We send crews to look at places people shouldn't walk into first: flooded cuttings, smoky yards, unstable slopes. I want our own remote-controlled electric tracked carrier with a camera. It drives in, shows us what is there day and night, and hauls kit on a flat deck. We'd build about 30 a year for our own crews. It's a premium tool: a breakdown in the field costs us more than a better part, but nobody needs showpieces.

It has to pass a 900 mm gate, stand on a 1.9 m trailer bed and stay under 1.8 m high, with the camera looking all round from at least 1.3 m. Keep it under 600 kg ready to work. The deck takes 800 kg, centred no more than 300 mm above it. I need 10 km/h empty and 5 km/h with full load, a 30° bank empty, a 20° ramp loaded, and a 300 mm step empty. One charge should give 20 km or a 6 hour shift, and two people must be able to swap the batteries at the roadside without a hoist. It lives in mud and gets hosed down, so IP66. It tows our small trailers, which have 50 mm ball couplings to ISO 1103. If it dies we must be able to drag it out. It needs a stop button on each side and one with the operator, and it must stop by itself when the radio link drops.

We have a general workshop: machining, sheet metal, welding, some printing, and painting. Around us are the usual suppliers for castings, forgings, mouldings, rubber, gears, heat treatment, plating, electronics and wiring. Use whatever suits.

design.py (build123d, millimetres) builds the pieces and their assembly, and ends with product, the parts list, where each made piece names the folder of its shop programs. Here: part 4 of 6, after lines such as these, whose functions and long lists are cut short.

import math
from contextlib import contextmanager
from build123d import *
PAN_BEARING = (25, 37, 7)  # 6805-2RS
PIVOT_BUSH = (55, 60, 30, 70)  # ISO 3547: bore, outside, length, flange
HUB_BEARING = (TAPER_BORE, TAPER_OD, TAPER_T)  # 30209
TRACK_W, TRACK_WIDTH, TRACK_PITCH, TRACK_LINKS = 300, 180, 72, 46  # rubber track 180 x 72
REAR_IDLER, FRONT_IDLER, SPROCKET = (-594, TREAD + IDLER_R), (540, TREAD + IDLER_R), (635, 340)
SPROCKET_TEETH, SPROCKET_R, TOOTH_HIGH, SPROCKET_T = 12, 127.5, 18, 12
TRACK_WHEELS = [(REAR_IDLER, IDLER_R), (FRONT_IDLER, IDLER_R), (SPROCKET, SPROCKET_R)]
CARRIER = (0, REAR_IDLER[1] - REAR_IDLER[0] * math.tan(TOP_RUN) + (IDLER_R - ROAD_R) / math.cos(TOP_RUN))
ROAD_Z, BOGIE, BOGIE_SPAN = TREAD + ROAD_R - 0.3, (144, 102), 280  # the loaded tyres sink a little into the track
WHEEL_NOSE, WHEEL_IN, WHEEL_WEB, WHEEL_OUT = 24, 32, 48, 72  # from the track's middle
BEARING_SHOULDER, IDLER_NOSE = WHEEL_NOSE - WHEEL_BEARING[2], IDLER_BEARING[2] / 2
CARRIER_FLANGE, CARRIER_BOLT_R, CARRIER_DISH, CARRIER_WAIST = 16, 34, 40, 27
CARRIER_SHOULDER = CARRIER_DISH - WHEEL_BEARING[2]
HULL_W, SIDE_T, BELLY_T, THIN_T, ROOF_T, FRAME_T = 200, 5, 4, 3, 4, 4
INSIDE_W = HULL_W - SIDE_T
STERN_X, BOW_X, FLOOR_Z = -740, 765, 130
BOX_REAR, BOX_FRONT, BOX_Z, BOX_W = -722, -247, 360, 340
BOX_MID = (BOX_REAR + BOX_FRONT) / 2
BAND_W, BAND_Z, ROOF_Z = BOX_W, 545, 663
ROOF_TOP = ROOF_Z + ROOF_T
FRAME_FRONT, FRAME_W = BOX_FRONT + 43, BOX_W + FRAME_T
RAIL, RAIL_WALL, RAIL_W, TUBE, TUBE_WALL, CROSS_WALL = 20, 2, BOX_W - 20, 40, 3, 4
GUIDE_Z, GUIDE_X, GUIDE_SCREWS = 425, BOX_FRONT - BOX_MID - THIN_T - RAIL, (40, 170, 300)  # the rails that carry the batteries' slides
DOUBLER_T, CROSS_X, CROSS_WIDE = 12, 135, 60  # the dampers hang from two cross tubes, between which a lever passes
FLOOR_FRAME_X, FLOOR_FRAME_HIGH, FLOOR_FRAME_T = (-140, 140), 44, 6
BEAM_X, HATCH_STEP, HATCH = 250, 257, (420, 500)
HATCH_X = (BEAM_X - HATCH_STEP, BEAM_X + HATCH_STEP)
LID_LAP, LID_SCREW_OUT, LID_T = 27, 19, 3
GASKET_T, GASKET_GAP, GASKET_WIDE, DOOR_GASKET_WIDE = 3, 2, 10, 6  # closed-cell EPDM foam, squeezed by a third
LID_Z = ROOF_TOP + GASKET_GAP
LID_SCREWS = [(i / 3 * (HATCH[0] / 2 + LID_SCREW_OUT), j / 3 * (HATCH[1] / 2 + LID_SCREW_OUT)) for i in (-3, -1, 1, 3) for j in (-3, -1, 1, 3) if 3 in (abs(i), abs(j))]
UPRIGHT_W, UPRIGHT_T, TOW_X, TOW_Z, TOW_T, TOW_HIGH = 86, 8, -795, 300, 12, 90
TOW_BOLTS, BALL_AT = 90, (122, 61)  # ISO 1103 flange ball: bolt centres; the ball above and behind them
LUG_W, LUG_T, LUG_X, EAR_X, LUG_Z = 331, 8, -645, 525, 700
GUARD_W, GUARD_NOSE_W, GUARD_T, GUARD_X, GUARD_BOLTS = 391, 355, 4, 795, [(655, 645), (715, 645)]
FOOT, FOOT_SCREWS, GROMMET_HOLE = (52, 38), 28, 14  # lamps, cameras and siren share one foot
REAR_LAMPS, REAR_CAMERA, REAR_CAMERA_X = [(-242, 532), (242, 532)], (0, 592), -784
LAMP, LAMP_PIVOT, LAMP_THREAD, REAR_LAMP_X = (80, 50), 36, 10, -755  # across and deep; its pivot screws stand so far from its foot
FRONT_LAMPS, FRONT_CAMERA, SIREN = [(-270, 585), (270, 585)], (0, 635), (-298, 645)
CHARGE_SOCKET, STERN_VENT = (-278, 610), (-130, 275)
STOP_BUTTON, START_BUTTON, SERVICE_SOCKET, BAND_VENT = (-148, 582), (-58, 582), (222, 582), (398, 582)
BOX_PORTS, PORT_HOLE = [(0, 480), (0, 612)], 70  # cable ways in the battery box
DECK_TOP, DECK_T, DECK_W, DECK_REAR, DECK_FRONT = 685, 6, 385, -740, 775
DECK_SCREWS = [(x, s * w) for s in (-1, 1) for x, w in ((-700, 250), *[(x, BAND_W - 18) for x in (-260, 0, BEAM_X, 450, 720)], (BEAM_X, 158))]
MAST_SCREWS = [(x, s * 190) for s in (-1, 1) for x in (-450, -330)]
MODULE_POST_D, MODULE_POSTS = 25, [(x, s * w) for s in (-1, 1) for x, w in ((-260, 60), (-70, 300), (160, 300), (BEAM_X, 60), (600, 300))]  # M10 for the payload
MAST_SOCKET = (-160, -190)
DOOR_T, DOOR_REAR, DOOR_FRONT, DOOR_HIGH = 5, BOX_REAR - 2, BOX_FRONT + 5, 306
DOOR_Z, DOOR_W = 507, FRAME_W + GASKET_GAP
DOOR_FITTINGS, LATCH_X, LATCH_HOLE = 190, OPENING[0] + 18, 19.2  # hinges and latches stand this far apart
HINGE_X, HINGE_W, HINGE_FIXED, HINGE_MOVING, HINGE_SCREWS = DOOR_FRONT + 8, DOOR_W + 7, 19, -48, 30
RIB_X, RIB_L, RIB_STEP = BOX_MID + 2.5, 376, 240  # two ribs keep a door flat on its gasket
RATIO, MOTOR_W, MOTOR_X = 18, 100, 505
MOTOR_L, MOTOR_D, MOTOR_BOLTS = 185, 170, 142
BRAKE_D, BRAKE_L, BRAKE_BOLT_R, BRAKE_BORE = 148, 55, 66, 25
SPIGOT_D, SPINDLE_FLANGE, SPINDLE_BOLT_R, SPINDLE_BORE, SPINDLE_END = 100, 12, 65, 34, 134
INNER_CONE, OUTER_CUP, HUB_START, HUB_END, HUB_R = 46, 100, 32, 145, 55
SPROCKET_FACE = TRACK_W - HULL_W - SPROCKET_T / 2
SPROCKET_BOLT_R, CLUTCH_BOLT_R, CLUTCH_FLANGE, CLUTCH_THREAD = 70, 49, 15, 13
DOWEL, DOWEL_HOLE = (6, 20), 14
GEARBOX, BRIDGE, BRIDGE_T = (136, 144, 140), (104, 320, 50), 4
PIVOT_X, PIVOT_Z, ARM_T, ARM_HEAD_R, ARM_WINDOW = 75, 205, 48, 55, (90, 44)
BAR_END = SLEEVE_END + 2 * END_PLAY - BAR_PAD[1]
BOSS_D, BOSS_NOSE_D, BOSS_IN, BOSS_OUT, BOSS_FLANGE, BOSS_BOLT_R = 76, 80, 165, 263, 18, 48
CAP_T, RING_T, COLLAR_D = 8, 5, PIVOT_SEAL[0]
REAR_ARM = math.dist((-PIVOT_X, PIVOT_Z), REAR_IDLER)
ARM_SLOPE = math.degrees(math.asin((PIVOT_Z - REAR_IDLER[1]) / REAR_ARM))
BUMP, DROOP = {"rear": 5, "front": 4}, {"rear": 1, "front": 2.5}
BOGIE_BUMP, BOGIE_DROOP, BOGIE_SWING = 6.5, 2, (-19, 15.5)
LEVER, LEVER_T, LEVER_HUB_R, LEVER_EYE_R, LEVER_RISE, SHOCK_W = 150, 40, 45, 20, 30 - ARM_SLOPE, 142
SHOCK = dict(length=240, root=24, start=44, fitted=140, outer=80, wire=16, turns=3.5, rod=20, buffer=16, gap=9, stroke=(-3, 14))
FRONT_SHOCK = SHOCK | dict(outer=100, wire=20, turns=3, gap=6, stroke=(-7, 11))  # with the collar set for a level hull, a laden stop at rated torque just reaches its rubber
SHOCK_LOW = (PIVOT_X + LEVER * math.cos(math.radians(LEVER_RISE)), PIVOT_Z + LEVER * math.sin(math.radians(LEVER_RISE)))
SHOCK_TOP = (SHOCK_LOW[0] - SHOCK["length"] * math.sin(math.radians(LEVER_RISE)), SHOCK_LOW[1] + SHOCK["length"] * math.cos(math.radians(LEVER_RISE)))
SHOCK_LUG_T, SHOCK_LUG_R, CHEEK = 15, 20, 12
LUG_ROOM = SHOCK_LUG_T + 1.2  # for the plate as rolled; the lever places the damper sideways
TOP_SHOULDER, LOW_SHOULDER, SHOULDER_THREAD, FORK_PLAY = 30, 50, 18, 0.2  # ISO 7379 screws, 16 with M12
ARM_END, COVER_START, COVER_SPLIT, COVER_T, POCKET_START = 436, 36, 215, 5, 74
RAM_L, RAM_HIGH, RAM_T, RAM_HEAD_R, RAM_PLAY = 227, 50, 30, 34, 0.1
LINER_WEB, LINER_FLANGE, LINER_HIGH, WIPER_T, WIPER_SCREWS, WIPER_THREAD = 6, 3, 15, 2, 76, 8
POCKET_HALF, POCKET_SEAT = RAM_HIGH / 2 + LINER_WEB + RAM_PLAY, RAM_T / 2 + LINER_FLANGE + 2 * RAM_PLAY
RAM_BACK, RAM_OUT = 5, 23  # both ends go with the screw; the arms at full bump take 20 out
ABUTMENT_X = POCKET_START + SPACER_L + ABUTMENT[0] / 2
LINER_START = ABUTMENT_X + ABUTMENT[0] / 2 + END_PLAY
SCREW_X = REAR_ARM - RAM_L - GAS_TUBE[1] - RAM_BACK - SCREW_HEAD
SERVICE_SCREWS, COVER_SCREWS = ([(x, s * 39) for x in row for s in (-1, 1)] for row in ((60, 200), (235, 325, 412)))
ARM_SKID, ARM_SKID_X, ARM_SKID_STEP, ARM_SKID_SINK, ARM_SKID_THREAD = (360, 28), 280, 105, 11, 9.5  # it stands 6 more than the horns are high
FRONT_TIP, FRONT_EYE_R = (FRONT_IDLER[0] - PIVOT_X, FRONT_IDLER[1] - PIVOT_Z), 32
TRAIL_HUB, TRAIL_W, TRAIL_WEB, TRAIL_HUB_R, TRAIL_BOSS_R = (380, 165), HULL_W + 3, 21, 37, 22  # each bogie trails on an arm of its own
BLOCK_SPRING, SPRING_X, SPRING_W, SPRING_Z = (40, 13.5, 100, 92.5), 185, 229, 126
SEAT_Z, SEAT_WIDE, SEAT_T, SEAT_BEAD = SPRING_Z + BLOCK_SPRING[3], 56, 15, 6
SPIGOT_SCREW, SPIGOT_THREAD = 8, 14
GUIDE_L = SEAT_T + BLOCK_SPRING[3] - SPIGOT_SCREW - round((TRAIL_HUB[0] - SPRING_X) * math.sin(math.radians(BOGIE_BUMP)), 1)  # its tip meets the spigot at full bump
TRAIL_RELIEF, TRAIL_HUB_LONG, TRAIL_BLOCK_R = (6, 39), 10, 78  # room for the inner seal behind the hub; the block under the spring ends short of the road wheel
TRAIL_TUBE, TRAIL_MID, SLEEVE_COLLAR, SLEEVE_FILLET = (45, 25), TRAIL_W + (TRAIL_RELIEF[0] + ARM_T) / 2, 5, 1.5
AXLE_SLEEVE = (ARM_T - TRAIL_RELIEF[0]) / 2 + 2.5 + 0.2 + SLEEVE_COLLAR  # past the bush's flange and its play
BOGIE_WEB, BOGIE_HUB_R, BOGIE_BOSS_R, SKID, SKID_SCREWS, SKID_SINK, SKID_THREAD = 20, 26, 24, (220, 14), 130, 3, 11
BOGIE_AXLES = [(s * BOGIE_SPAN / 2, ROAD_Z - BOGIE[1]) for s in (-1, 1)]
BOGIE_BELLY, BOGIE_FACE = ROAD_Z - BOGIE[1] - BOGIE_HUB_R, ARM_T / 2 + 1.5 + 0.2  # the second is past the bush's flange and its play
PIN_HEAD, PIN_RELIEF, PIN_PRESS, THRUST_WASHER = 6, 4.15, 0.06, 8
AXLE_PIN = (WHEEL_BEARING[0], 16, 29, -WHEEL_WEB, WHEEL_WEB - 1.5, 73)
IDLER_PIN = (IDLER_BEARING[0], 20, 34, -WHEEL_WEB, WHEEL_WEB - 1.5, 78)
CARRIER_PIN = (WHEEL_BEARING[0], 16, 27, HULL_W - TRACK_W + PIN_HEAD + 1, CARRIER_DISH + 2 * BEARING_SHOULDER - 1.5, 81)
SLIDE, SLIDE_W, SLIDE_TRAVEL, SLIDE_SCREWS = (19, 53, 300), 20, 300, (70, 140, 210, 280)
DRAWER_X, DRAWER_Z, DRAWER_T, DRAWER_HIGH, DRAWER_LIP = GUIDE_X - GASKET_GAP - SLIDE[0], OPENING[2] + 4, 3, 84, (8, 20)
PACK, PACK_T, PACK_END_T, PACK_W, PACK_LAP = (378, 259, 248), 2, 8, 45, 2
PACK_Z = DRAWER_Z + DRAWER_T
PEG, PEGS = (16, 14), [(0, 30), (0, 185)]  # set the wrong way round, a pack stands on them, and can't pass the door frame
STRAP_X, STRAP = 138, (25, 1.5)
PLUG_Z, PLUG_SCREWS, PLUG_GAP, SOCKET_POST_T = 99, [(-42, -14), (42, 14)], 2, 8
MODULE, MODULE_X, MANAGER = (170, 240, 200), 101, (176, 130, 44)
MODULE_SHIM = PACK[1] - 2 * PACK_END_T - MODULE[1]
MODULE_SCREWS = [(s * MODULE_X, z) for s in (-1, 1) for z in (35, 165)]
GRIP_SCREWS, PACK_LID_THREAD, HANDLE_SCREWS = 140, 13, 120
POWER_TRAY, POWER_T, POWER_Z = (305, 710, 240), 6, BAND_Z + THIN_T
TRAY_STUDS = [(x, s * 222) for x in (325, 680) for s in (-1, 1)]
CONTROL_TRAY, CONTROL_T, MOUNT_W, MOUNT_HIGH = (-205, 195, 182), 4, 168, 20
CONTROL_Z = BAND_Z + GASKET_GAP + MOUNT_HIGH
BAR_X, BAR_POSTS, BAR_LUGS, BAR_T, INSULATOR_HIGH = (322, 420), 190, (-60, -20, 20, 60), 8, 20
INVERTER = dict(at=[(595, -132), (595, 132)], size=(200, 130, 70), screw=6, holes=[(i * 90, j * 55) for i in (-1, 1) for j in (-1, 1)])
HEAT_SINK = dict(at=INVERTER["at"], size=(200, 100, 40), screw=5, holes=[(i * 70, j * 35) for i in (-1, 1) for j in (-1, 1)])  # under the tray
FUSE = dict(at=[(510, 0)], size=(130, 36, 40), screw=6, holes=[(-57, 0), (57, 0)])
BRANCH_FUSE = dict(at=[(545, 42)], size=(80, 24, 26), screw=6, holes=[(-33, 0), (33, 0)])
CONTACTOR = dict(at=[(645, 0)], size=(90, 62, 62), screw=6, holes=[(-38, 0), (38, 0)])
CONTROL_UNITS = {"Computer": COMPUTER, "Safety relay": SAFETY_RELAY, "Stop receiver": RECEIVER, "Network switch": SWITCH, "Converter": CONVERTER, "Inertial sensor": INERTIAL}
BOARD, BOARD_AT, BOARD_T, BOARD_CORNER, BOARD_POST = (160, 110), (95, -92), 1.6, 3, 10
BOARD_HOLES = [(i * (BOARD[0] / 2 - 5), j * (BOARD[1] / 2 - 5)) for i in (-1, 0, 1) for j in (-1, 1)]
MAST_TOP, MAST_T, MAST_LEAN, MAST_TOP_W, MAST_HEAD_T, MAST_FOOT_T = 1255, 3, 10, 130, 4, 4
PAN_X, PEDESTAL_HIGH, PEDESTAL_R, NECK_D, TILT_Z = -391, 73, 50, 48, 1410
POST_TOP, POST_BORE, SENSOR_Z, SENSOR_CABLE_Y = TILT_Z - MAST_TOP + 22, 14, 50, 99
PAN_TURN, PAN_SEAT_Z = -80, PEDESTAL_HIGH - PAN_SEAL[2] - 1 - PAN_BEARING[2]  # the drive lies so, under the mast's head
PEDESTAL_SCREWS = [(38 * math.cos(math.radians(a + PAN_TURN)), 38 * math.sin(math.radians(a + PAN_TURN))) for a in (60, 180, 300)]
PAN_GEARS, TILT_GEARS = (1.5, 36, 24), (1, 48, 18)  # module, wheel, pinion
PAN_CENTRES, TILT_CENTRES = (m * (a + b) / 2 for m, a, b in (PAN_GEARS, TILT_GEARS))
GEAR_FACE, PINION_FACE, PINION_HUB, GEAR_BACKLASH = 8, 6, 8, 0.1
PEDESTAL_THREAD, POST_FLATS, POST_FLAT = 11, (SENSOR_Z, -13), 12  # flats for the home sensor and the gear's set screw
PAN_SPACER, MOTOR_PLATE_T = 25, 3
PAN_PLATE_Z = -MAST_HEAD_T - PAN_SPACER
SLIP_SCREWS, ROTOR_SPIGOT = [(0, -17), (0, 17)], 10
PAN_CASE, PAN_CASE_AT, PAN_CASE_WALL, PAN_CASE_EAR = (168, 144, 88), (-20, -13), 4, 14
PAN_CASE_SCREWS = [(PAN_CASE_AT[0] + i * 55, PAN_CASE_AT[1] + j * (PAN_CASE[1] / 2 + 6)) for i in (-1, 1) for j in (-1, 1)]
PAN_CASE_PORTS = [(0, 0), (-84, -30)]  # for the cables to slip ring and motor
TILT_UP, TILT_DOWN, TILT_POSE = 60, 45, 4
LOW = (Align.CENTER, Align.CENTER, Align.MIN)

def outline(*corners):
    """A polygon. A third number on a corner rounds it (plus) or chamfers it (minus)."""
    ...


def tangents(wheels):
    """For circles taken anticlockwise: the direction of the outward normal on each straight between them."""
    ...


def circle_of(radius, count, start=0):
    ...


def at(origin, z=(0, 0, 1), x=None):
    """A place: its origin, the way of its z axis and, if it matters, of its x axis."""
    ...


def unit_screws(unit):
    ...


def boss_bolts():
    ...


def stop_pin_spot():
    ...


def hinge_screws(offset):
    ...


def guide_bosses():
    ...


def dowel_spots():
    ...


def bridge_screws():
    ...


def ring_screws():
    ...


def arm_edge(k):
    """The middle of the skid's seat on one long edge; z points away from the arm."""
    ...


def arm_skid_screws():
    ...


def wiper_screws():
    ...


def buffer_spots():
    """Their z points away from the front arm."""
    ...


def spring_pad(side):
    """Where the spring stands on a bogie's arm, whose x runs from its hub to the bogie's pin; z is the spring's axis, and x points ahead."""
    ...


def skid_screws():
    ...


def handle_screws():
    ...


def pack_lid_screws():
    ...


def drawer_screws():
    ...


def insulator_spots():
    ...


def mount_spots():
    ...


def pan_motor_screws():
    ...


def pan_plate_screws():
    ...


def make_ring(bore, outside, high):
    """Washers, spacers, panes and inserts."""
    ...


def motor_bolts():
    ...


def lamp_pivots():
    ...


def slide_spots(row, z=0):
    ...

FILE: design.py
def make_rotor_sleeve():
    """It grips in the post's bore, and turns the rotor without loading its bearing."""
    with BuildPart() as sleeve:
        with Locations((0, 0, MOTOR_PLATE_T + 1)):
            add(make_ring(ROTOR_SPIGOT - 0.2, POST_BORE + 0.4, 8))
    return sleeve.part


def make_home_sensor():
    with BuildPart() as sensor:
        revolve(Plane.XZ * outline((0, -11.5), (4, -11.5), (4, 6), (10, 6, -1), (10, 34), (6, 62, 2), (0, 62)), axis=Axis.Z)
    return sensor.part


def make_camera_block(length, lens):
    """Stands on z = 0 and looks along +x."""
    with BuildPart() as camera:
        with Locations((30 - length / 2, 0)):
            Box(length, 56, 60, align=LOW)
        with Locations(at((30, 0, 30), (1, 0, 0))):
            Cylinder(24, lens, align=LOW)
        with GridLocations(40, 0, 2, 1):
            Cylinder(2, 8, align=LOW, mode=Mode.SUBTRACT)
    return camera.part


# ================================================================ where each copy goes, what holds it, and in which order
UP, DOWN, AHEAD, ASTERN = Vector(0, 0, 1), Vector(0, 0, -1), Vector(1, 0, 0), Vector(-1, 0, 0)
SIDES, ENDS = {"right": -1, "left": 1}, {"rear": -1, "front": 1}
FLIP = Rot(180, 0, 0)
places, bodies, joins, order, benches = {}, {"hull": []}, [], [], []
joints, couples, loops, springs, stops, drives, cables = [], [], [], [], [], [], []


def put(piece, place=Location(), body="hull"):
    places.setdefault(piece, []).append(place)
    bodies.setdefault(body, []).append(name := f"{piece}-{len(places[piece])}")
    return name


def copies(piece, shape):
    return [place * shape for place in places[piece]]


def axis_of(place):
    return Plane(place).z_dir


def fit(names, *moves):
    """A step of the assembly; the moves lead from its place outward."""
    step = {"put": [names] if isinstance(names, str) else list(names)}
    if len(moves) > 1:
        step["path"] = [list(move) for move in moves]
    elif moves:
        step.update({"from": list(moves[0].normalized()), "travel": moves[0].length})
    (benches[-1] if benches else order).append(step)
    return names


def mount(piece, place, *moves, body="hull", to=(), by=None):
    """Puts a copy, fits it and joins it."""
    name = fit(put(piece, place, body), *moves)
    joins.extend([name, other, by] for other in ([to] if isinstance(to, str) else to))
    return name


def fasten(piece, spots, body="hull", travel=None, then=()):
    """Screws, nuts and washers that go in side by side, each along its own axis; then: the rest of their way out. Threads without a lock nut get locking sealant."""
    length = travel or (int(piece.rpartition("x")[2]) + 5 if "x" in piece.split()[-1] else 30)
    return fit([put(piece, spot, body) for spot in spots], axis_of(spots[0]) * length, *then)


def to_hatch(place, x):
    """The way from a place inside the hull, across to x near the middle, and up through the hatch."""
    y = place.position.Y
    return [Vector(x - place.position.X, max(-150, min(y, 150)) - y), UP * (DECK_TOP + 60 - place.position.Z)]


@contextmanager
def bench(name, *moves):
    """What is fitted inside is built aside, and then goes in as one."""
    benches.append([])
    yield
    order.append({"group": name, "steps": benches.pop()})
    if moves:
        fit("@" + name, *moves)


def hinge(name, on, place, axis, **more):
    joints.append({"name": name, "type": "hinge", "on": on, "moves": name, "at": list(place.position), "axis": list(axis), **more})


def slide(name, on, place, axis, **more):
    joints.append({"name": name, "type": "slide", "on": on, "moves": name, "at": list(place.position), "axis": list(axis), **more})


def outward(side, x, w, z, along=(1, 0, 0)):
    return at((x, side * w, z), (0, side, 0), along)


def standing(side, w, t, x=0, z=0):
    """A plate drawn in side view, from w to w + t."""
    return at((x, side * w + t * (side > 0), z), (0, -1, 0))


def facing(x, y, z, way):
    """On a front or rear wall, with its own y up."""
    return at((x, y, z), (way, 0, 0), (0, way, 0))


def on(place, spots, z=0):
    return [place * Pos(x, y, z) for x, y in spots]


def weld_hull():
    """MIG in a jig, then powder coated. Nothing is machined afterwards: the pivot bosses are bolted on."""
    belly = mount("Belly plate", Location())
    with bench("sides", ASTERN * 6, UP * 560):  # the axle is welded all round while no floor is in the torch's way; the belly's seams are then run from outside
        axle = mount("Bogie axle", outward(1, TRAIL_HUB[0], 0, TRAIL_HUB[1]))
        walls = [mount("Side plate", standing(s, INSIDE_W, SIDE_T), Vector(0, 90 * s), to=[axle, belly], by="weld") for s in SIDES.values()]
    lugs, tubes, frames, sponsons = {}, [], {}, {}
    doublers = [mount("Pivot doubler", standing(s, INSIDE_W - DOUBLER_T, DOUBLER_T), UP * 450, to=[wall, belly], by="weld") for s, wall in zip(SIDES.values(), walls)]
    for x in FLOOR_FRAME_X:
        mount("Floor frame", facing(x - FLOOR_FRAME_T / 2, 0, FLOOR_Z + BELLY_T, 1), UP * 450, to=[belly, *doublers], by="weld")
    mount("Pivot tie", Pos(CARRIER[0], 0, CARRIER[1]), UP * 300, to=doublers, by="weld")
    for s, wall, doubler in zip(SIDES.values(), walls, doublers):
        mount("Spring seat", Pos(SPRING_X, s * SPRING_W, SEAT_Z) * Rot(0, 0, 90 - 90 * s), Vector(0, 40 * s), to=[wall, doubler], by="weld")
        mount("Stop pin", outward(s, stop_pin_spot()[0], INSIDE_W, stop_pin_spot()[1]), Vector(0, 20 * s), to=wall, by="weld")
    for e in (-1, 1):
        with bench(f"cross tube {len(tubes) + 1}", UP * 150):
            tubes.append(mount("Cross tube", Pos(e * CROSS_X, 0, BAND_Z - TUBE / 2)))
            for s in SIDES.values():
                lugs[e, s] = mount("Shock lug", at((e * SHOCK_TOP[0], s * SHOCK_W + e * SHOCK_LUG_T / 2, SHOCK_TOP[1]), (0, -e, 0), (e, 0, 0)), DOWN * 30, to=tubes[-1], by="weld")
                mount("Thread boss", Pos(e * CROSS_X, s * MOUNT_W, BAND_Z), UP * 20, to=tubes[-1], by="weld")
        joins.extend([tubes[-1], wall, "weld"] for wall in walls)
    box = mount("Battery box", Location(), UP * 320, to=[belly, *walls], by="weld")
    post = mount("Socket post", standing(-1, -SOCKET_POST_T / 2, SOCKET_POST_T, BOX_MID, PACK_Z), UP * 320, to=box, by="weld")
    for k in (-1, 1):
        place = Pos(BOX_MID + k * (GUIDE_X + RAIL / 2), 0, GUIDE_Z) * Rot(0, 0, 90 - 90 * k)
        with bench(f"slide rail {(k + 3) // 2}", UP * 320):
            rail = mount("Slide rail", place, to=box, by="weld")
            joins.extend([name, rail, "weld"] for name in fasten("Thread boss", [place * spot for spot in guide_bosses()]))
    mount("Battery rail", Pos(BOX_MID, 0, ROOF_Z - RAIL / 2), UP * 50, to=post, by="weld")
    for (side, s), wall in zip(SIDES.items(), walls):
        sponsons[s] = mount(f"{side.capitalize()} sponson", Location(), Vector(0, 200 * s), to=[wall, box, belly], by="weld")
        with bench(f"{side} door frame", Vector(0, 50 * s)):
            frames[s] = mount("Door frame", standing(s, BOX_W, FRAME_T), to=[box, sponsons[s]], by="weld")
            joins.extend([name, frames[s], "weld"] for name in fasten("Weld nut", [outward(s, x, BOX_W, z) * FLIP for x, z in hinge_screws(HINGE_FIXED)]))
        for x, z in GUARD_BOLTS:
            mount("Guard post", outward(s, x, BAND_W, z), Vector(0, 30 * s), to=sponsons[s], by="weld")
    for x, y in TRAY_STUDS:
        mount("Weld stud", Pos(x, y, POWER_Z), UP * 130, to=sponsons[math.copysign(1, y)], by="weld")
    beam = mount("Roof beam", Pos(BEAM_X, 0, ROOF_Z - TUBE / 2), UP * 60, to=sponsons.values(), by="weld")
    uprights = [mount("Rear upright", standing(s, UPRIGHT_W, UPRIGHT_T), ASTERN * 80, to=[belly, box], by="weld") for s in SIDES.values()]
    with bench("roof", UP * 50):
        roof = mount("Roof", Pos(0, 0, ROOF_Z), to=[box, belly, beam, *uprights, *sponsons.values(), *frames.values()], by="weld")
        joins.extend([name, roof, "weld"] for name in fit([put("Thread boss", spot) for x in HATCH_X for spot in on(Pos(x, 0), LID_SCREWS, ROOF_TOP)], UP * 20))  # from above
    for piece, spots in (("Deck post", DECK_SCREWS + MAST_SCREWS), ("Module post", MODULE_POSTS)):
        joins.extend([name, roof, "weld"] for name in fasten(piece, on(Location(), spots, ROOF_TOP)))
    for s in SIDES.values():
        mount("Lifting lug", standing(s, LUG_W - LUG_T / 2, LUG_T, LUG_X, ROOF_TOP), UP * 30, to=roof, by="weld")
    mount("Tow plate", facing(TOW_X + TOW_T, 0, TOW_Z, -1), ASTERN * 30, to=uprights, by="weld")
    mount("Stern step", Location(), ASTERN * 80, to=[box, *uprights], by="weld")
    for spot in REAR_LAMPS:
        mount("Lamp yoke", facing(BOX_REAR, *spot, -1), ASTERN * 30, to=box, by="weld")
    return lugs, frames, roof, {-1: box, 1: belly}


def ball_bearing(kind, place, housing, outer_body, inner_body, *moves, by="press"):
    outer, inner = put(f"{kind} outer ring", place, outer_body), put(f"{kind} inner ring", place, inner_body)
    fit([outer, inner], *(moves or [axis_of(place) * 25]))
    joins.append([outer, housing, by])
    return inner


def fit_drive(side, s):
    wall, out, drive, rotor = outward(s, SPROCKET[0], HULL_W, SPROCKET[1]), Vector(0, s), f"{side} track", f"{side} motor"
    mesh = tangents(TRACK_WHEELS)[1]
    hub = outward(s, SPROCKET[0], HULL_W, SPROCKET[1], (math.cos(mesh), 0, math.sin(mesh)))
    motor = facing(MOTOR_X, s * MOTOR_W, SPROCKET[1], -1)
    _, output, inlet = fit([put("Gearbox case", wall), put("Gearbox output", hub, drive), put("Gearbox input", motor, rotor)], out * -5, UP * 450)
    spindle = mount("Spindle", wall, out * 30)  # on flange sealant, as are the free-wheel hub and the carrier housing
    fasten("Cap screw M10x35", on(wall, circle_of(SPINDLE_BOLT_R, 6), SPINDLE_FLANGE))
    with bench(f"{side} motor", ASTERN * 52, UP * 180, AHEAD * 150, UP * 260):
        stator, shaft = fit([put("Motor stator", motor), put("Motor rotor", motor, rotor)])
        brake = motor * Pos(0, 0, MOTOR_L)
        fit([put("Brake body", brake), put("Brake disc", brake, rotor)], ASTERN * 100)
        fasten("Cap screw M6x70", on(brake, circle_of(BRAKE_BOLT_R, 3, 90), BRAKE_L))
        mount("Resolver", brake * Pos(0, 0, BRAKE_L), ASTERN * 30)
        fasten("Cap screw M4x10", on(brake, [(0, -33), (0, 33)], BRAKE_L + 3))
    fasten("Cap screw M10x25", on(motor, motor_bolts(), 12), travel=MOTOR_L + BRAKE_L + 76, then=[UP * 450])
    with bench(f"{side} hub", out * 130):
        shell = mount("Sprocket hub", hub, body=drive)
        for place in (hub * Pos(0, 0, INNER_CONE + HUB_BEARING[2]) * FLIP, hub * Pos(0, 0, OUTER_CUP)):
            cup, cone = fit([put("Taper bearing cup", place, drive), put("Taper bearing cone", place)], axis_of(place) * 60)
            joins.extend([[cup, shell, "press"], [cone, spindle, "press"]])
        mount("Hub seal", hub * Pos(0, 0, HUB_START), out * -20, body=drive, to=shell, by="press")
        mount("Sprocket", hub * Pos(0, 0, SPROCKET_FACE), out * 70, body=drive)
        fasten("Cap screw M12x25", on(hub, circle_of(SPROCKET_BOLT_R, 6), SPROCKET_FACE + SPROCKET_T), drive)
    mount("Hub nut", wall * Pos(0, 0, OUTER_CUP + HUB_BEARING[2]), out * 40)  # sets the play of the greased bearings
    mount("Drive shaft", hub, out * 250, body=drive)
    clutch = hub * Pos(0, 0, HUB_END)
    joins.extend([dowel, shell, "press"] for dowel in fasten("Hub dowel", [spot * Rot(0, 0, 90) for spot in on(clutch, dowel_spots(), -DOWEL[1] / 2)], drive))
    body, dial = fit([put("Free-wheel hub", clutch, drive), put("Release dial", clutch, f"{side} hub release")], out * 50)
    fasten("Cap screw M6x25", on(clutch, circle_of(CLUTCH_BOLT_R, 6), CLUTCH_FLANGE), drive)
    hinge(drive, "hull", hub * Pos(0, 0, SPROCKET_FACE), (0, 1, 0))
    hinge(rotor, "hull", motor, (1, 0, 0))
    hinge(f"{side} hub release", drive, clutch * Pos(0, 0, 40), out, range=[0, 120], holds_by=[body, dial])
    couples.append({"follows": rotor, "drive": drive, "ratio": s * RATIO, "between": [inlet, output], "unit": True})
    # 18 N m rated, 42 peak up to 2000 rpm (8.9 kW), 4100 rpm at most; through 18:1 at 93 %: 228 rpm, 11.8 km/h
    drives.append({"joint": drive, "by": [stator, shaft], "rated": 300, "peak": 700, "speed": 1368, "brake": True})


def fit_bridge():
    place = Pos(SPROCKET[0], 0, SPROCKET[1] + GEARBOX[1] / 2)
    mount("Gearbox bridge", place, UP * 300)
    fasten("Cap screw M10x20", on(place, bridge_screws(), BRIDGE_T))


def fit_nut(place, d, body):
    fasten(f"Washer M{d}", [place], body)
    fasten(f"Lock nut M{d}", [place * Pos(0, 0, 3)], body)


def run_on_track(name, carrier, place, rim, side):
    k = 1 + (SIDES[side] > 0)
    hinge(name, carrier, place, (0, 1, 0))
    couples.append({"follows": name, "drive": f"{side} track", "between": [rim, f"Sprocket-{k}"], "belt": f"Track-{k}"})


def fit_wheels(name, side, centre, carrier, size, axle, screw):
    """Twin wheels, clamped to the inner rings by a live axle."""
    place, bands = outward(SIDES[side], centre[0], TRACK_W, centre[1]), []
    for k, half in enumerate((place * FLIP, place)):
        with bench(f"{name} {k + 1}", axis_of(half) * 30):
            wheel = mount(f"{size} wheel", half, body=name)
            bands.append(mount(f"{size} tyre", half * Pos(0, 0, (WHEEL_IN + WHEEL_OUT) / 2), axis_of(half) * 50, body=name, to=wheel, by="overmould"))
    mount(axle, place, axis_of(place) * -180, body=name)
    fit_nut(place * Pos(0, 0, WHEEL_WEB), screw, name)
    run_on_track(name, carrier, place, bands[0], side)


def fit_idler(name, side, centre, seat, carrier, housing):
    ball_bearing("Idler bearing", seat * Pos(0, 0, -IDLER_NOSE), housing, carrier, name, axis_of(seat) * 50)
    mount("Bore circlip", seat * Pos(0, 0, IDLER_NOSE), axis_of(seat) * 10, body=carrier)
    fit_wheels(name, side, centre, carrier, "Idler", "Idler axle", IDLER_PIN[1])


def bearing_pair(place, shoulder, spacer, housing, outer_body, inner_body):
    ball_bearing("Wheel bearing", place * FLIP * Pos(0, 0, shoulder), housing, outer_body, inner_body)
    mount(spacer, place, axis_of(place) * 80, body=inner_body)
    ball_bearing("Wheel bearing", place * Pos(0, 0, shoulder), housing, outer_body, inner_body)


def arm_way(e):
    return Vector(e * math.cos(math.radians(ARM_SLOPE)), 0, -math.sin(math.radians(ARM_SLOPE)))


def fit_damper(name, piece, shock, coil, top, low, out, arm, *moves):
    """A coil-over between the hull and an arm; its bump rubber ends the arm's rise, and its own length the droop."""
    way, rod, start = (low - top).normalized(), f"{name} rod", shock["start"]
    upper, lower = at(top, way, out.cross(way)), at(low, -way, way.cross(out))
    with bench(name, *moves):  # the coil goes on free, with the collar wound back; drawn as set
        body, _, _, rubber = fit([put(f"{piece} body", upper, name), put(f"{piece} collar", upper, name), put(f"{piece} rod", lower, rod), put(f"{piece} rubber", lower, rod)])
        spring = mount(coil, upper * Pos(0, 0, start), way * 170)
        mount(f"{piece} foot", lower, way * 30, body=rod)
    hinge(name, "hull", Pos(top), (0, 1, 0))
    slide(rod, name, Pos(top + way * shock["length"] / 2), -way, range=list(shock["stroke"]))
    stops.append({"joint": arm, "at": next(joint["range"][1] for joint in joints if joint["name"] == arm), "between": [rubber, body]})
    loops.append({"between": [rod, arm], "at": list(low), "axis": [0, 1, 0]})
    springs.append({"copy": spring, "from": [name, list(top + way * start)], "to": [rod, list(top + way * (start + shock["fitted"]))]})


def fit_axle_line(end, e, lugs):
    """On each side a boss, a coil-over and its lever, and the sleeve through boss and lever; then the bar through both sleeves."""
    arms, lever_way = f"{end} arms", Vector(e * math.cos(math.radians(LEVER_RISE)), 0, math.sin(math.radians(LEVER_RISE)))
    hinge(arms, "hull", Pos(e * PIVOT_X, 0, PIVOT_Z), (0, -e, 0), range=[-DROOP[end], BUMP[end]])
    for side, s in SIDES.items():
        out, wall, axle = Vector(0, s), outward(s, e * PIVOT_X, 0, PIVOT_Z), outward(s, e * PIVOT_X, 0, PIVOT_Z, arm_way(e))
        with bench(f"{side} {end} boss", out * 40):  # on flange sealant
            boss = mount("Pivot boss", wall)
            for place in (wall * Pos(0, 0, BOSS_OUT - (PIVOT_BUSH[1] - PIVOT_BUSH[0]) / 2), wall * Pos(0, 0, BOSS_IN) * FLIP):
                mount("Pivot bush", place, axis_of(place) * 35, to=boss, by="press")
        fasten("Cap screw M10x35", on(wall * FLIP, boss_bolts(), DOUBLER_T - INSIDE_W), travel=100, then=[UP * 170, ASTERN * e * 40, UP * 350])
        name, top, low = f"{side} {end} damper", Vector(e * SHOCK_TOP[0], s * SHOCK_W, SHOCK_TOP[1]), Vector(e * SHOCK_LOW[0], s * SHOCK_W, SHOCK_LOW[1])
        way = (low - top).normalized()

        def pin_eye(shoulder, eye, t, body):
            fasten(f"Shoulder screw 16x{shoulder}", [spot := at(eye + out * (t / 2 + FORK_PLAY - shoulder), -out)], body, 100, to_hatch(spot, e * 60))

        mount("Lug bush", place := at(top - out * SHOCK_LUG_T / 2, out), out * -30, *to_hatch(place, 0), to=lugs[e, s], by="press")
        piece, shock = ("Front damper", FRONT_SHOCK) if e > 0 else ("Damper", SHOCK)
        fit_damper(name, piece, shock, f"{end.capitalize()} spring", top, low, out, arms, way * 45, out * -25, ASTERN * e * 78, way * -250, UP * 320)
        pin_eye(TOP_SHOULDER, top, LUG_ROOM, name)
        place, ring = outward(s, e * PIVOT_X, SHOCK_W, PIVOT_Z, lever_way), axle * Pos(0, 0, SHOCK_W - LEVER_T / 2) * FLIP
        with bench(f"{side} {end} lever", lever_way * -42, out * -110, lever_way * 42, UP * 200, ASTERN * e * 132, UP * 350):
            lever = mount("Lever", place, body=arms)
            for half in (place, place * FLIP):
                mount("Lever bush", half * Pos(LEVER, 0), axis_of(half) * 25, body=arms, to=lever, by="press")
        pin_eye(LOW_SHOULDER, low, LEVER_T, f"{name} rod")
        sleeve = mount("Pivot sleeve", axle, out * 150, body=arms)
        mount("Pivot seal", wall * Pos(0, 0, BOSS_OUT), out * 70, body=arms, to=sleeve, by="press")
        mount("Lever ring", ring, out * -60, UP * 160, ASTERN * e * 20, UP * 350, body=arms)
        fasten("Cap screw M6x16", on(ring, ring_screws(), RING_T), arms, 40, [UP * 500])
    bar = mount("Torsion bar", outward(1, e * PIVOT_X, 0, PIVOT_Z, arm_way(e)), Vector(0, -660), body=arms)  # sealant fills the play round each hexagon
    for s in SIDES.values():
        mount("Bar pad", outward(s, e * PIVOT_X, BAR_END, PIVOT_Z) * FLIP, Vector(0, 20 * s), body=arms, to=bar, by="glue")


def fit_rear_arm(side, s):
    arm, ram, out = "rear arms", f"{side} tensioner", Vector(0, s)
    place = outward(s, -PIVOT_X, TRACK_W, PIVOT_Z, arm_way(-1))
    along, toward_pivot, mouth = arm_way(-1), lambda x: place * at((x, 0, 0), (-1, 0, 0)), place * at((ARM_END, 0, 0), (1, 0, 0))
    with bench(f"{side} rear arm", out * 60):
        mount("Rear arm", place, body=arm)
        with bench(ram, out * 50):
            slider = mount("Ram", place * Pos(REAR_ARM, 0), body=ram)
            mount("Wiper plate", mouth * Pos(0, 0, WIPER_T), along * -190, body=arm)
            mount("Ram wiper", mouth, along * -190, body=arm)
            spring = toward_pivot(REAR_ARM - RAM_L)
            tube, piston = fit([put("Gas spring tube", spring, ram), put("Gas spring rod", spring, arm)], along * -20)
            screw = mount("Tension screw", toward_pivot(SCREW_X), along * -20, body=arm)  # it goes in wound back, and is set once the track is on; drawn as set
            mount("Abutment", place * Pos(ABUTMENT_X, 0), along * -45, body=arm)
            for k in (-1, 1):
                mount("Ram liner", liner := place * at((LINER_START, k * POCKET_HALF, 0), (0, -k, 0)), axis_of(liner) * -20, body=arm)
        mount("Track spacer", place * Pos(POCKET_START, 0), out * 50, body=arm)
        fasten("Button screw M5x10", [place * spot * Pos(0, 0, 2 * WIPER_T) for spot in wiper_screws()], arm)
        for piece, screws in (("Arm cover", COVER_SCREWS), ("Service cover", SERVICE_SCREWS)):  # on flange sealant
            mount(piece, place * Pos(0, 0, POCKET_SEAT), out * 20, body=arm)
            fasten("Button screw M6x16", on(place, screws, POCKET_SEAT + COVER_T), arm)
        lower, upper = place * arm_edge(-s), place * arm_edge(s)
        mount("Arm skid", lower, axis_of(lower) * 20, body=arm)
        fasten("Cap screw M5x25", on(lower, arm_skid_screws(), ARM_SKID[1] - ARM_SKID_SINK), arm, 40)
        fasten("Set screw M5x8", on(upper, arm_skid_screws()), arm)  # set flush with thread lock, they shut the other side's holes
        slide(ram, arm, place * Pos(ARM_END - 60, 0), along, range=[-RAM_BACK, RAM_OUT], holds_by="load")  # it floats between the gas and the track's pull
        fit_idler(f"{side} rear idler", side, REAR_IDLER, place * Pos(REAR_ARM, 0), ram, slider)
    stops.extend({"joint": ram, "at": end, "between": [tube, other]} for end, other in ((-RAM_BACK, screw), (RAM_OUT, piston)))

def fit_front_arm(side, s, rocker):
    arm, place = "front arms", at((PIVOT_X, s * TRACK_W, PIVOT_Z), (0, -1, 0))
    with bench(f"{side} front arm", Vector(0, 140 * s)):
        beam = mount("Front arm", place, body=arm)
        for spot, end in zip(buffer_spots(), BOGIE_SWING[::-1]):
            stops.append({"joint": f"{side} bogie", "at": end, "between": [rocker, *fasten("Bogie buffer", [place * spot], arm)]})
        fit_idler(f"{side} front idler", side, FRONT_IDLER, place * Pos(FRONT_TIP), arm, beam)


def fit_bogie(side, s):
    """A trailing arm under its polyurethane spring, and on its pin the rocker with two pairs of road wheels."""
    arm, bogie, out = f"{side} bogie arm", f"{side} bogie", Vector(0, s)
    place = outward(s, TRAIL_HUB[0], TRAIL_W, TRAIL_HUB[1], (BOGIE[0] - TRAIL_HUB[0], 0, BOGIE[1] - TRAIL_HUB[1]))
    pivot, level = outward(s, BOGIE[0], TRACK_W, BOGIE[1]), at((BOGIE[0], s * TRACK_W, BOGIE[1]), (0, -1, 0))
    faces, pad = (place * Pos(0, 0, TRAIL_RELIEF[0]) * FLIP, place * Pos(0, 0, ARM_T)), place * spring_pad(s)

    def fit_sleeve(name, face):
        with bench(f"{side} {name} axle sleeve", out * 80):  # on sealing compound
            sleeve = mount("Axle sleeve", face * Pos(0, 0, AXLE_SLEEVE - (ARM_T - TRAIL_RELIEF[0]) / 2) * FLIP)
            mount("Arm seal", face, axis_of(face) * 20, to=sleeve, by="press")

    fit_sleeve("inner", faces[0])
    with bench(arm, out * 80):  # it goes on at full droop, where the spring is all but free; drawn as loaded
        beam = mount(f"{side.capitalize()} bogie arm", place, body=arm)
        for face in faces:
            mount("Arm bush", face, axis_of(face) * 25, body=arm, to=beam, by="press")
        pin = mount("Bogie pin", pivot, out * -160, body=arm, to=beam, by="press")
        (spigot,) = fasten(f"Cap screw M{SPIGOT_SCREW}x12", [pad], arm)  # its head centres the spring
        spring = mount("Bogie spring", pad, UP * 20)
    fit_sleeve("outer", faces[1])
    mount("Axle nut", outward(s, TRAIL_HUB[0], TRAIL_MID + AXLE_SLEEVE, TRAIL_HUB[1]), out * 30)
    hinge(arm, "hull", outward(s, TRAIL_HUB[0], TRAIL_MID, TRAIL_HUB[1]), (0, 1, 0), range=[-BOGIE_DROOP, BOGIE_BUMP])
    guide = mount("Spring guide", Pos(SPRING_X, s * SPRING_W, SEAT_Z + SEAT_T), UP * (GUIDE_L + 5))
    springs.append({"copy": spring, "from": ["hull", [SPRING_X, s * SPRING_W, SEAT_Z]], "to": [arm, list(pad.position)]})
    stops.extend({"joint": arm, "at": end, "between": pair} for end, pair in ((BOGIE_BUMP, [spigot, guide]), (-BOGIE_DROOP, [beam, f"Stop pin-{1 + (s > 0)}"])))
    with bench(f"{side} bogie sleeve", out * 110):
        sleeve = mount("Bogie sleeve", outward(s, BOGIE[0], (TRAIL_W + ARM_T + TRACK_W - BOGIE_FACE) / 2, BOGIE[1]), body=arm, to=pin, by="glue")
        mount("Bogie seal", pivot * FLIP * Pos(0, 0, ARM_T / 2), out * 20, body=arm, to=sleeve, by="press")
    hinge(bogie, arm, pivot, (0, 1, 0), range=list(BOGIE_SWING), holds_by="load")
    with bench(bogie, out * 160):
        rocker = mount("Bogie", level, body=bogie)
        for half in (pivot, pivot * FLIP):
            mount("Bogie bush", half * Pos(0, 0, ARM_T / 2), axis_of(half) * 25, body=bogie, to=rocker, by="press")
        mount("Bogie skid", level * at((0, BOGIE_BELLY, 0), (0, -1, 0)), DOWN * 20, body=bogie)
        fasten("Countersunk screw M5x20", [level * spot * Pos(0, 0, SKID[1] - SKID_SINK) for spot in skid_screws()], bogie)
        for k, (x, _) in enumerate(BOGIE_AXLES):
            name, centre = f"{side} road wheel {k + 1}", (BOGIE[0] + x, ROAD_Z)
            bearing_pair(outward(s, centre[0], TRACK_W, centre[1]), BEARING_SHOULDER, "Bearing spacer", rocker, bogie, name)
            fit_wheels(name, side, centre, bogie, "Road", "Axle", AXLE_PIN[1])
    with bench(f"{side} thrust washer", out * 40):
        washer = mount("Thrust washer", pivot * Pos(0, 0, BOGIE_FACE + THRUST_WASHER / 2), body=arm)
        mount("Bogie seal", pivot * Pos(0, 0, ARM_T / 2), out * 20, body=arm, to=washer, by="press")
    fasten("Lock nut M20", [pivot * Pos(0, 0, BOGIE_FACE + THRUST_WASHER)], arm)
    return rocker


def fit_carrier(side, s):
    place, name, out = outward(s, CARRIER[0], TRACK_W, CARRIER[1]), f"{side} carrier roller", Vector(0, s)
    with bench(f"{side} carrier", UP * 70, out * 200):
        mount("Carrier housing", place)
        mount("Carrier axle", place, out * -190)
        with bench(name, out * 160):
            roller = mount("Carrier roller", place, body=name)
            bearing_pair(place, CARRIER_SHOULDER, "Carrier spacer", roller, name, "hull")
        mount("Bearing spacer", place * Pos(0, 0, CARRIER_DISH + BEARING_SHOULDER), out * 50)
        fit_nut(place * Pos(0, 0, CARRIER_DISH + 2 * BEARING_SHOULDER), CARRIER_PIN[1], "hull")
    run_on_track(name, "hull", place, roller, side)
    for spot in on(place * FLIP, circle_of(CARRIER_BOLT_R, 4), TRACK_W - INSIDE_W + DOUBLER_T):
        fasten("Cap screw M8x30", [spot], travel=100, then=[AHEAD * math.copysign(40, spot.position.X), UP * 500])


def fit_unit(piece, unit, z, screw):
    for x, y in unit["at"]:
        mount(piece, Pos(x, y, z), UP * 100)
    fasten(screw, on(Location(), unit_screws(unit), z + 3))


def fit_trays():
    top = POWER_Z + POWER_T
    with bench("power tray", UP * 220):
        mount("Power tray", Pos(0, 0, POWER_Z))
        for x, y in HEAT_SINK["at"]:  # on heat paste, as are the inverters over them
            fit([put(part, Pos(x, y, POWER_Z) * FLIP) for part in ("Heat sink", "Fan")], DOWN * 30)
        fasten("Countersunk screw M5x12", on(Location(), unit_screws(HEAT_SINK), top - 0.2))
        for piece, unit in (("Inverter", INVERTER), ("Fuse holder", FUSE), ("Branch fuse", BRANCH_FUSE), ("Contactor", CONTACTOR)):
            fit_unit(piece, unit, top, "Cap screw M6x10")
        fasten("Insulator", on(Location(), insulator_spots(), top))
        fit([put("Bus bar", Pos(x, 0, top + INSULATOR_HIGH)) for x in BAR_X], UP * 30)
        fasten("Cap screw M6x16", on(Location(), insulator_spots(), top + INSULATOR_HIGH + BAR_T))
        fasten("Bolt M8x12", on(Location(), [(x, y) for x in BAR_X for y in BAR_LUGS], top + INSULATOR_HIGH + BAR_T))  # each clamps a crimp lug that isn't drawn
    fasten("Lock nut M6", on(Location(), TRAY_STUDS, top))
    fasten("Rubber mount", on(Location(), mount_spots(), BAND_Z + GASKET_GAP))
    top = CONTROL_Z + CONTROL_T
    with bench("control tray", UP * 150):
        mount("Control tray", Pos(0, 0, CONTROL_Z))
        for piece, unit in CONTROL_UNITS.items():
            fit_unit(piece, unit, top, "Cap screw M4x8")
        fasten("Board post", on(Pos(BOARD_AT), BOARD_HOLES, top))
        mount("Controller board", Pos(*BOARD_AT, top + BOARD_POST), UP * 30)
        fasten("Cap screw M3x6", on(Pos(BOARD_AT), BOARD_HOLES, top + BOARD_POST + BOARD_T))
    fasten("Cap screw M6x12", on(Location(), mount_spots(), top))


def fit_panel_part(parts, place, t, then=(), nut="Panel nut", behind=None):
    fit([put(part, place) for part in parts], axis_of(place) * 30)
    fasten(nut, [place * FLIP * Pos(0, 0, t)], then=then)
    if behind:
        mount(behind, place, axis_of(place) * -30, *then)


def band(spot, side=-1):
    return outward(side, spot[0], BAND_W, spot[1])


def fit_fittings(end_walls):
    for s in SIDES.values():
        fit_panel_part(["Stop button", "Stop mushroom"], place := band(STOP_BUTTON, s), THIN_T, to_hatch(place, 0), behind="Stop contacts")
    fit_panel_part(["Start button", "Start cap"], place := band(START_BUTTON), THIN_T, to_hatch(place, 0), behind="Start contacts")
    fit_panel_part(["Service socket"], place := band(SERVICE_SOCKET), THIN_T, to_hatch(place, 0))
    fit_panel_part(["Charge socket", "Charge cap"], facing(BOX_REAR, *CHARGE_SOCKET, -1), THIN_T)
    fit_panel_part(["Pressure vent"], place := band(BAND_VENT), THIN_T, to_hatch(place, HATCH_X[1]), "Vent nut")
    fit_panel_part(["Stern vent"], facing(STERN_X, *STERN_VENT, -1), BELLY_T, [Vector(500, -STERN_VENT[0]), UP * 450], "Vent nut")
    for spot in BOX_PORTS:
        mount("Port grommet", facing(BOX_FRONT - THIN_T, *spot, -1), ASTERN * 40, Vector(0, 0, DOOR_Z - spot[1]), Vector(0, -500), to=end_walls[-1], by="press")
    lamp = ["Lamp", "Lamp lens"]
    for spot in REAR_LAMPS:
        fit_panel_part(["Cable gland"], facing(BOX_REAR, *spot, -1), THIN_T, nut="Vent nut")
        place = facing(REAR_LAMP_X, *spot, -1)
        fit([put(part, place) for part in lamp], ASTERN * 60)
        for pivot in lamp_pivots():
            fasten("Cap screw M6x10", [place * pivot * Pos(0, 0, THIN_T)])
    for x, way, t, units in ((BOX_REAR, -1, THIN_T, [(["Rear camera"], REAR_CAMERA)]),
                             (BOW_X, 1, BELLY_T, [*[(lamp, p) for p in FRONT_LAMPS], (["Front camera"], FRONT_CAMERA), (["Siren"], SIREN)])):
        for parts, spot in units:
            place = facing(x, *spot, way)
            mount("Grommet", place, AHEAD * way * 60, to=end_walls[way], by="press")
            mount("Foot gasket", place, AHEAD * way * 60, to=end_walls[way], by="glue")
            fit([put(part, place) for part in parts], AHEAD * way * 60)
            fasten("Cap screw M5x12", on(place * FLIP, [(-FOOT_SCREWS / 2, 0), (FOOT_SCREWS / 2, 0)], t), travel=40, then=to_hatch(place, 700) if way > 0 else [Vector(0, -700)])
    tow = facing(TOW_X, 0, TOW_Z, -1)
    ball = mount("Tow ball", tow, ASTERN * 40)
    bolts = [(-TOW_BOLTS / 2, 0), (TOW_BOLTS / 2, 0)]
    fasten("Bolt M16x45", on(tow, bolts, 16))
    fit([put("Nut M16", spot) for spot in on(tow * FLIP, bolts, TOW_T)], AHEAD * 20, DOWN * 100)
    mount("Ball cap", Pos(TOW_X - BALL_AT[1], 0, TOW_Z + BALL_AT[0]), UP * 100, to=ball, by="press")


def pack_place(s):
    return Pos(BOX_MID, s * PACK_W, PACK_Z) * Rot(0, 0, 90 - 90 * s)


def fit_battery(side, s, frame):
    pack, door, out = f"{side} battery", f"{side} door", Vector(0, s)
    place = pack_place(s)
    inner, outer = place * at((0, 0, 0), (0, -1, 0)), place * at((0, PACK[1], 0), (0, 1, 0), (-1, 0, 0))
    socket = place * at((0, SOCKET_POST_T / 2 - PACK_W, PLUG_Z), (0, 1, 0))
    mount("Battery socket", socket, out * 400)
    fasten("Cap screw M5x12", on(socket, PLUG_SCREWS, 6))
    runners = [at((BOX_MID + k * (GUIDE_X - GASKET_GAP), s * (SLIDE_W + SLIDE[2] / 2), GUIDE_Z), (-k, 0, 0), out) for k in (-1, 1)]
    for runner in runners:
        fixed = mount("Outer slide", runner, out * 400)
        fasten("Button screw M6x10", [runner * spot for spot in slide_spots(GUIDE_SCREWS, 2.5)], travel=30, then=[out * 400])
    middle = PACK_END_T + MODULE[1] / 2
    with bench(pack):
        shell = mount("Battery shell", place, body=pack)
        for piece, end in (("Plug end", inner), ("Handle end", outer)):  # TIG
            mount(piece, end * Pos(0, 0, -PACK_END_T), UP * 280, body=pack, to=shell, by="weld")
        fit([put("Cell module", place * Pos(k * MODULE_X, middle, PACK_T), pack) for k in (-1, 1)], out * (MODULE_SHIM / 2), UP * 280)
        fasten("Button screw M8x20", on(inner, MODULE_SCREWS), pack)
        fit([put("Module shim", outer * Pos(k * MODULE_X, 0, -PACK_END_T - MODULE_SHIM), pack) for k in (-1, 1)], UP * 250)
        fasten("Button screw M8x25", on(outer, MODULE_SCREWS), pack)
        manager = place * Pos(0, middle + 18, PACK_T + MODULE[2])
        mount("Battery manager", manager, UP * 100, body=pack)
        fasten("Cap screw M5x12", on(manager, [(-80, 0), (80, 0)], 3), pack)
        mount("Battery plug", inner * Pos(0, PLUG_Z), out * -30, body=pack)
        fasten("Cap screw M5x12", on(inner * Pos(0, PLUG_Z), PLUG_SCREWS, 6), pack)
        mount("Battery handle", outer * Pos(0, PLUG_Z), out * 30, body=pack)
        fasten("Cap screw M5x12", on(outer, handle_screws(), 6), pack)
        lid, top = mount("Battery lid", place * Pos(0, 0, PACK[2]), UP * 30, body=pack), PACK[2] + PACK_T
        fasten("Lid grip", on(place, [(0, PACK_END_T / 2), (0, PACK[1] - PACK_END_T / 2)], top), pack)
        fasten("Button screw M4x10", on(place, [(x, y) for x, y in pack_lid_screws() if abs(x) > GRIP_SCREWS], top), pack)
        fasten("Button screw M4x16", on(place, [(x, y) for x, y in pack_lid_screws() if abs(x) < GRIP_SCREWS], top + 4), pack)
    with bench(f"{side} drawer", out * 380):  # in service it stays on its slides, and two people lift the pack off it
        drawer = mount("Battery drawer", place, body=pack)
        for runner, spots in zip(runners[::s], (drawer_screws()[:len(SLIDE_SCREWS)], drawer_screws()[len(SLIDE_SCREWS):])):
            moving = mount("Inner slide", runner, axis_of(runner) * -30, body=pack)
            fasten("Countersunk screw M4x12", [place * spot for spot in spots], pack)
        fasten("Drawer peg", on(place, PEGS), pack)
        fasten("Countersunk screw M4x12", [spot * FLIP for spot in on(place, PEGS, -DRAWER_T)], pack)
        fit("@" + pack, UP * 120)
        for k in (-1, 1):
            benches[-1].append({"put": [strap := put("Battery strap", place * Pos(k * STRAP_X, 0), pack)], "in_place": "tied"})
            joins.extend([strap, other, "tie"] for other in (lid, drawer))
    mount("Door gasket", standing(s, FRAME_W, GASKET_T), out * 20, to=frame, by="glue")
    face, latches = DOOR_W + DOOR_T, [f"{side} latch 1", f"{side} latch 2"]
    heights, locks = [DOOR_Z + k * DOOR_FITTINGS / 2 for k in (-1, 1)], []
    with bench(door, AHEAD * 12, out * 60):
        panel = mount("Door", outward(s, 0, DOOR_W, DOOR_Z), body=door)
        for k in (-1, 1):
            mount("Door rib", Pos(RIB_X, s * (DOOR_W - RAIL / 2), DOOR_Z + k * RIB_STEP / 2), out * -30, body=door, to=panel, by="glue")
        for z, latch in zip(heights, latches):
            pin, lock = outward(s, HINGE_X, HINGE_W, z), outward(s, LATCH_X, face, z)
            fit([put("Hinge fixed leaf", pin), put("Hinge moving leaf", pin, door)], out * 30)
            barrel, wing = fit([put("Latch barrel", lock, door), put("Latch wing", lock, latch)], out * 30)
            fasten("Latch nut", [lock * FLIP * Pos(0, 0, DOOR_T)], door)
            mount("Latch cam", lock, out * -20, body=latch)
            locks.append((latch, lock, barrel, wing))
        fasten("Countersunk screw M5x20", [outward(s, x, face + 5, z) for x, z in hinge_screws(HINGE_MOVING)], door)
        for piece, w in (("Sealing washer M5", DOOR_W), ("Lock nut M5", DOOR_W - 1)):
            fasten(piece, [outward(s, x, w, z) * FLIP for x, z in hinge_screws(HINGE_MOVING)], door)
    fasten("Countersunk screw M5x25", [outward(s, x, face + 5, z) for x, z in hinge_screws(HINGE_FIXED)])
    hinge(door, "hull", Pos(HINGE_X, s * HINGE_W, DOOR_Z), (0, 0, -s), range=[0, 100], after=dict.fromkeys(latches, 90), holds_by="hand")
    for latch, lock, barrel, wing in locks:
        hinge(latch, door, lock, out, range=[0, 90], holds_by=[barrel, wing])
    slide(pack, "hull", place, out, range=[0, SLIDE_TRAVEL], after={**dict.fromkeys(latches, 90), door: 100}, holds_by=[fixed, moving])  # the slides lock at both ends


def close_hull(roof):
    for x, piece in zip(HATCH_X, ("Rear lid", "Front lid")):
        mount("Lid gasket", Pos(x, 0, ROOF_TOP), UP * 30, to=roof, by="glue")
        with bench(piece.lower(), UP * 40):
            mount(piece, Pos(x, 0, LID_Z))
            if piece == "Rear lid":
                fit_panel_part(["Mast socket"], Pos(*MAST_SOCKET, LID_Z + LID_T), LID_T)
        fasten("Button screw M6x10", on(Pos(x, 0), LID_SCREWS, LID_Z + LID_T))
    mount("Deck", Pos(0, 0, DECK_TOP - DECK_T), UP * 60)
    fasten("Countersunk screw M8x16", on(Location(), DECK_SCREWS, DECK_TOP))
    for side, s in SIDES.items():
        mount(f"{side.capitalize()} guard", Location(), Vector(0, 60 * s))
        fasten("Bolt M10x20", [outward(s, x, GUARD_W, z) for x, z in GUARD_BOLTS])
        for x, w, t in ((EAR_X, GUARD_W, GUARD_T), (LUG_X, LUG_W + LUG_T / 2, LUG_T)):  # a module's tabs go under these nuts; the module posts take its load
            fasten("Bolt M10x35", [outward(s, x, w, LUG_Z)])
            fasten("Lock nut M10", [outward(s, x, w - t, LUG_Z) * FLIP], travel=40, then=[UP * 80])


def fit_pinion(piece, place, body):
    """place: the gearbox's face, turned as the shaft's flat lies."""
    pinion = mount(piece, place * Pos(0, 0, MOTOR_PLATE_T + 0.5), axis_of(place) * 20, body=body)
    fasten("Set screw M4x4", [place * at((0, 7, MOTOR_PLATE_T + 0.5 + PINION_FACE + PINION_HUB / 2), (0, 1, 0))], body)  # sunk in the hub, which the tilt gear's teeth pass
    return pinion


def fit_pan():
    top = Pos(PAN_X, 0, MAST_TOP)
    with bench("pedestal", UP * 60):  # on flange sealant
        pedestal = mount("Pedestal", top)
        for place in (top * Pos(0, 0, PAN_BEARING[2]) * FLIP, top * Pos(0, 0, PAN_SEAT_Z)):
            upper = ball_bearing("Pan bearing", place, pedestal, "hull", "pan")
        mount("Pan seal", top * Pos(0, 0, PEDESTAL_HIGH) * FLIP, UP * 20, to=pedestal, by="press")
        post = mount("Pan post", top, UP * 110, body="pan", to=upper, by="press")
        fasten("Home sensor", [top * at((0, NECK_D / 2 + 1, SENSOR_Z), (0, 1, 0))])
    wheel = mount("Pan gear", top * Pos(0, 0, PAN_PLATE_Z + 0.5), DOWN * 40, body="pan")
    fasten("Set screw M6x10", [top * at((0, PAN_BEARING[0] / 2 - 1.51 + 10, POST_FLATS[1]), (0, 1, 0))], "pan")
    fit([put("Pan spacer", spot) for spot in on(top, PEDESTAL_SCREWS, PAN_PLATE_Z)], DOWN * 40)
    plate = top * Pos(0, 0, PAN_PLATE_Z) * Rot(0, 0, PAN_TURN)
    under = plate * Pos(0, 0, -MOTOR_PLATE_T)
    motor = under * Pos(PAN_CENTRES, 0)
    turned = motor * Rot(0, 0, 180 / PAN_GEARS[2])
    with bench("pan drive", DOWN * 60):
        mount("Pan plate", plate)
        case, shaft = fit([put("Worm motor", motor * Rot(0, 0, 90)), put("Worm motor shaft", turned, "pan motor")], DOWN * 30)
        fasten("Countersunk screw M4x8", on(plate, pan_motor_screws()))
        pinion = fit_pinion("Pan pinion", turned, "pan motor")
        _, rotor = fit([put("Slip ring", under), put("Slip ring rotor", under, "pan")], DOWN * 30)
        fasten("Cap screw M3x5", [spot * FLIP for spot in on(under, SLIP_SCREWS, -2.5)])  # their tips stay inside the plate, under the gear
        mount("Rotor sleeve", under, UP * 20, body="pan", to=[rotor, post], by="press")
    fasten("Cap screw M6x40", [spot * FLIP for spot in on(under, pan_plate_screws())])
    rim = top * Pos(0, 0, -MAST_HEAD_T - GASKET_GAP)
    with bench("pan case", DOWN * 100, AHEAD * 250):
        shell = mount("Pan case", rim)
        joins.extend([insert, shell, "press"] for insert in fasten("Insert M4x8", on(rim, PAN_CASE_SCREWS, GASKET_GAP)))
        fasten("Cable gland", [spot * FLIP for spot in on(rim, PAN_CASE_PORTS, -PAN_CASE[2])])
        fasten("Vent nut", on(rim, PAN_CASE_PORTS, PAN_CASE_WALL - 1 - PAN_CASE[2]), travel=100)
        mount("Pan gasket", rim, UP * 20, to=shell, by="glue")
    fasten("Button screw M4x10", on(top, PAN_CASE_SCREWS))
    hinge("pan", "hull", top * Pos(0, 0, PEDESTAL_HIGH / 2), UP)
    hinge("pan motor", "hull", motor, UP)
    couples.append({"follows": "pan motor", "drive": "pan", "ratio": -PAN_GEARS[1] / PAN_GEARS[2], "between": [pinion, wheel]})
    drives.append({"joint": "pan", "by": [case, shaft], "rated": 5, "peak": 7, "speed": 40})  # 3.5 N m and 10 rpm through 24:36; the worm holds


def head_place():
    return Pos(PAN_X, 0, TILT_Z) * Rot(0, TILT_POSE, 0)
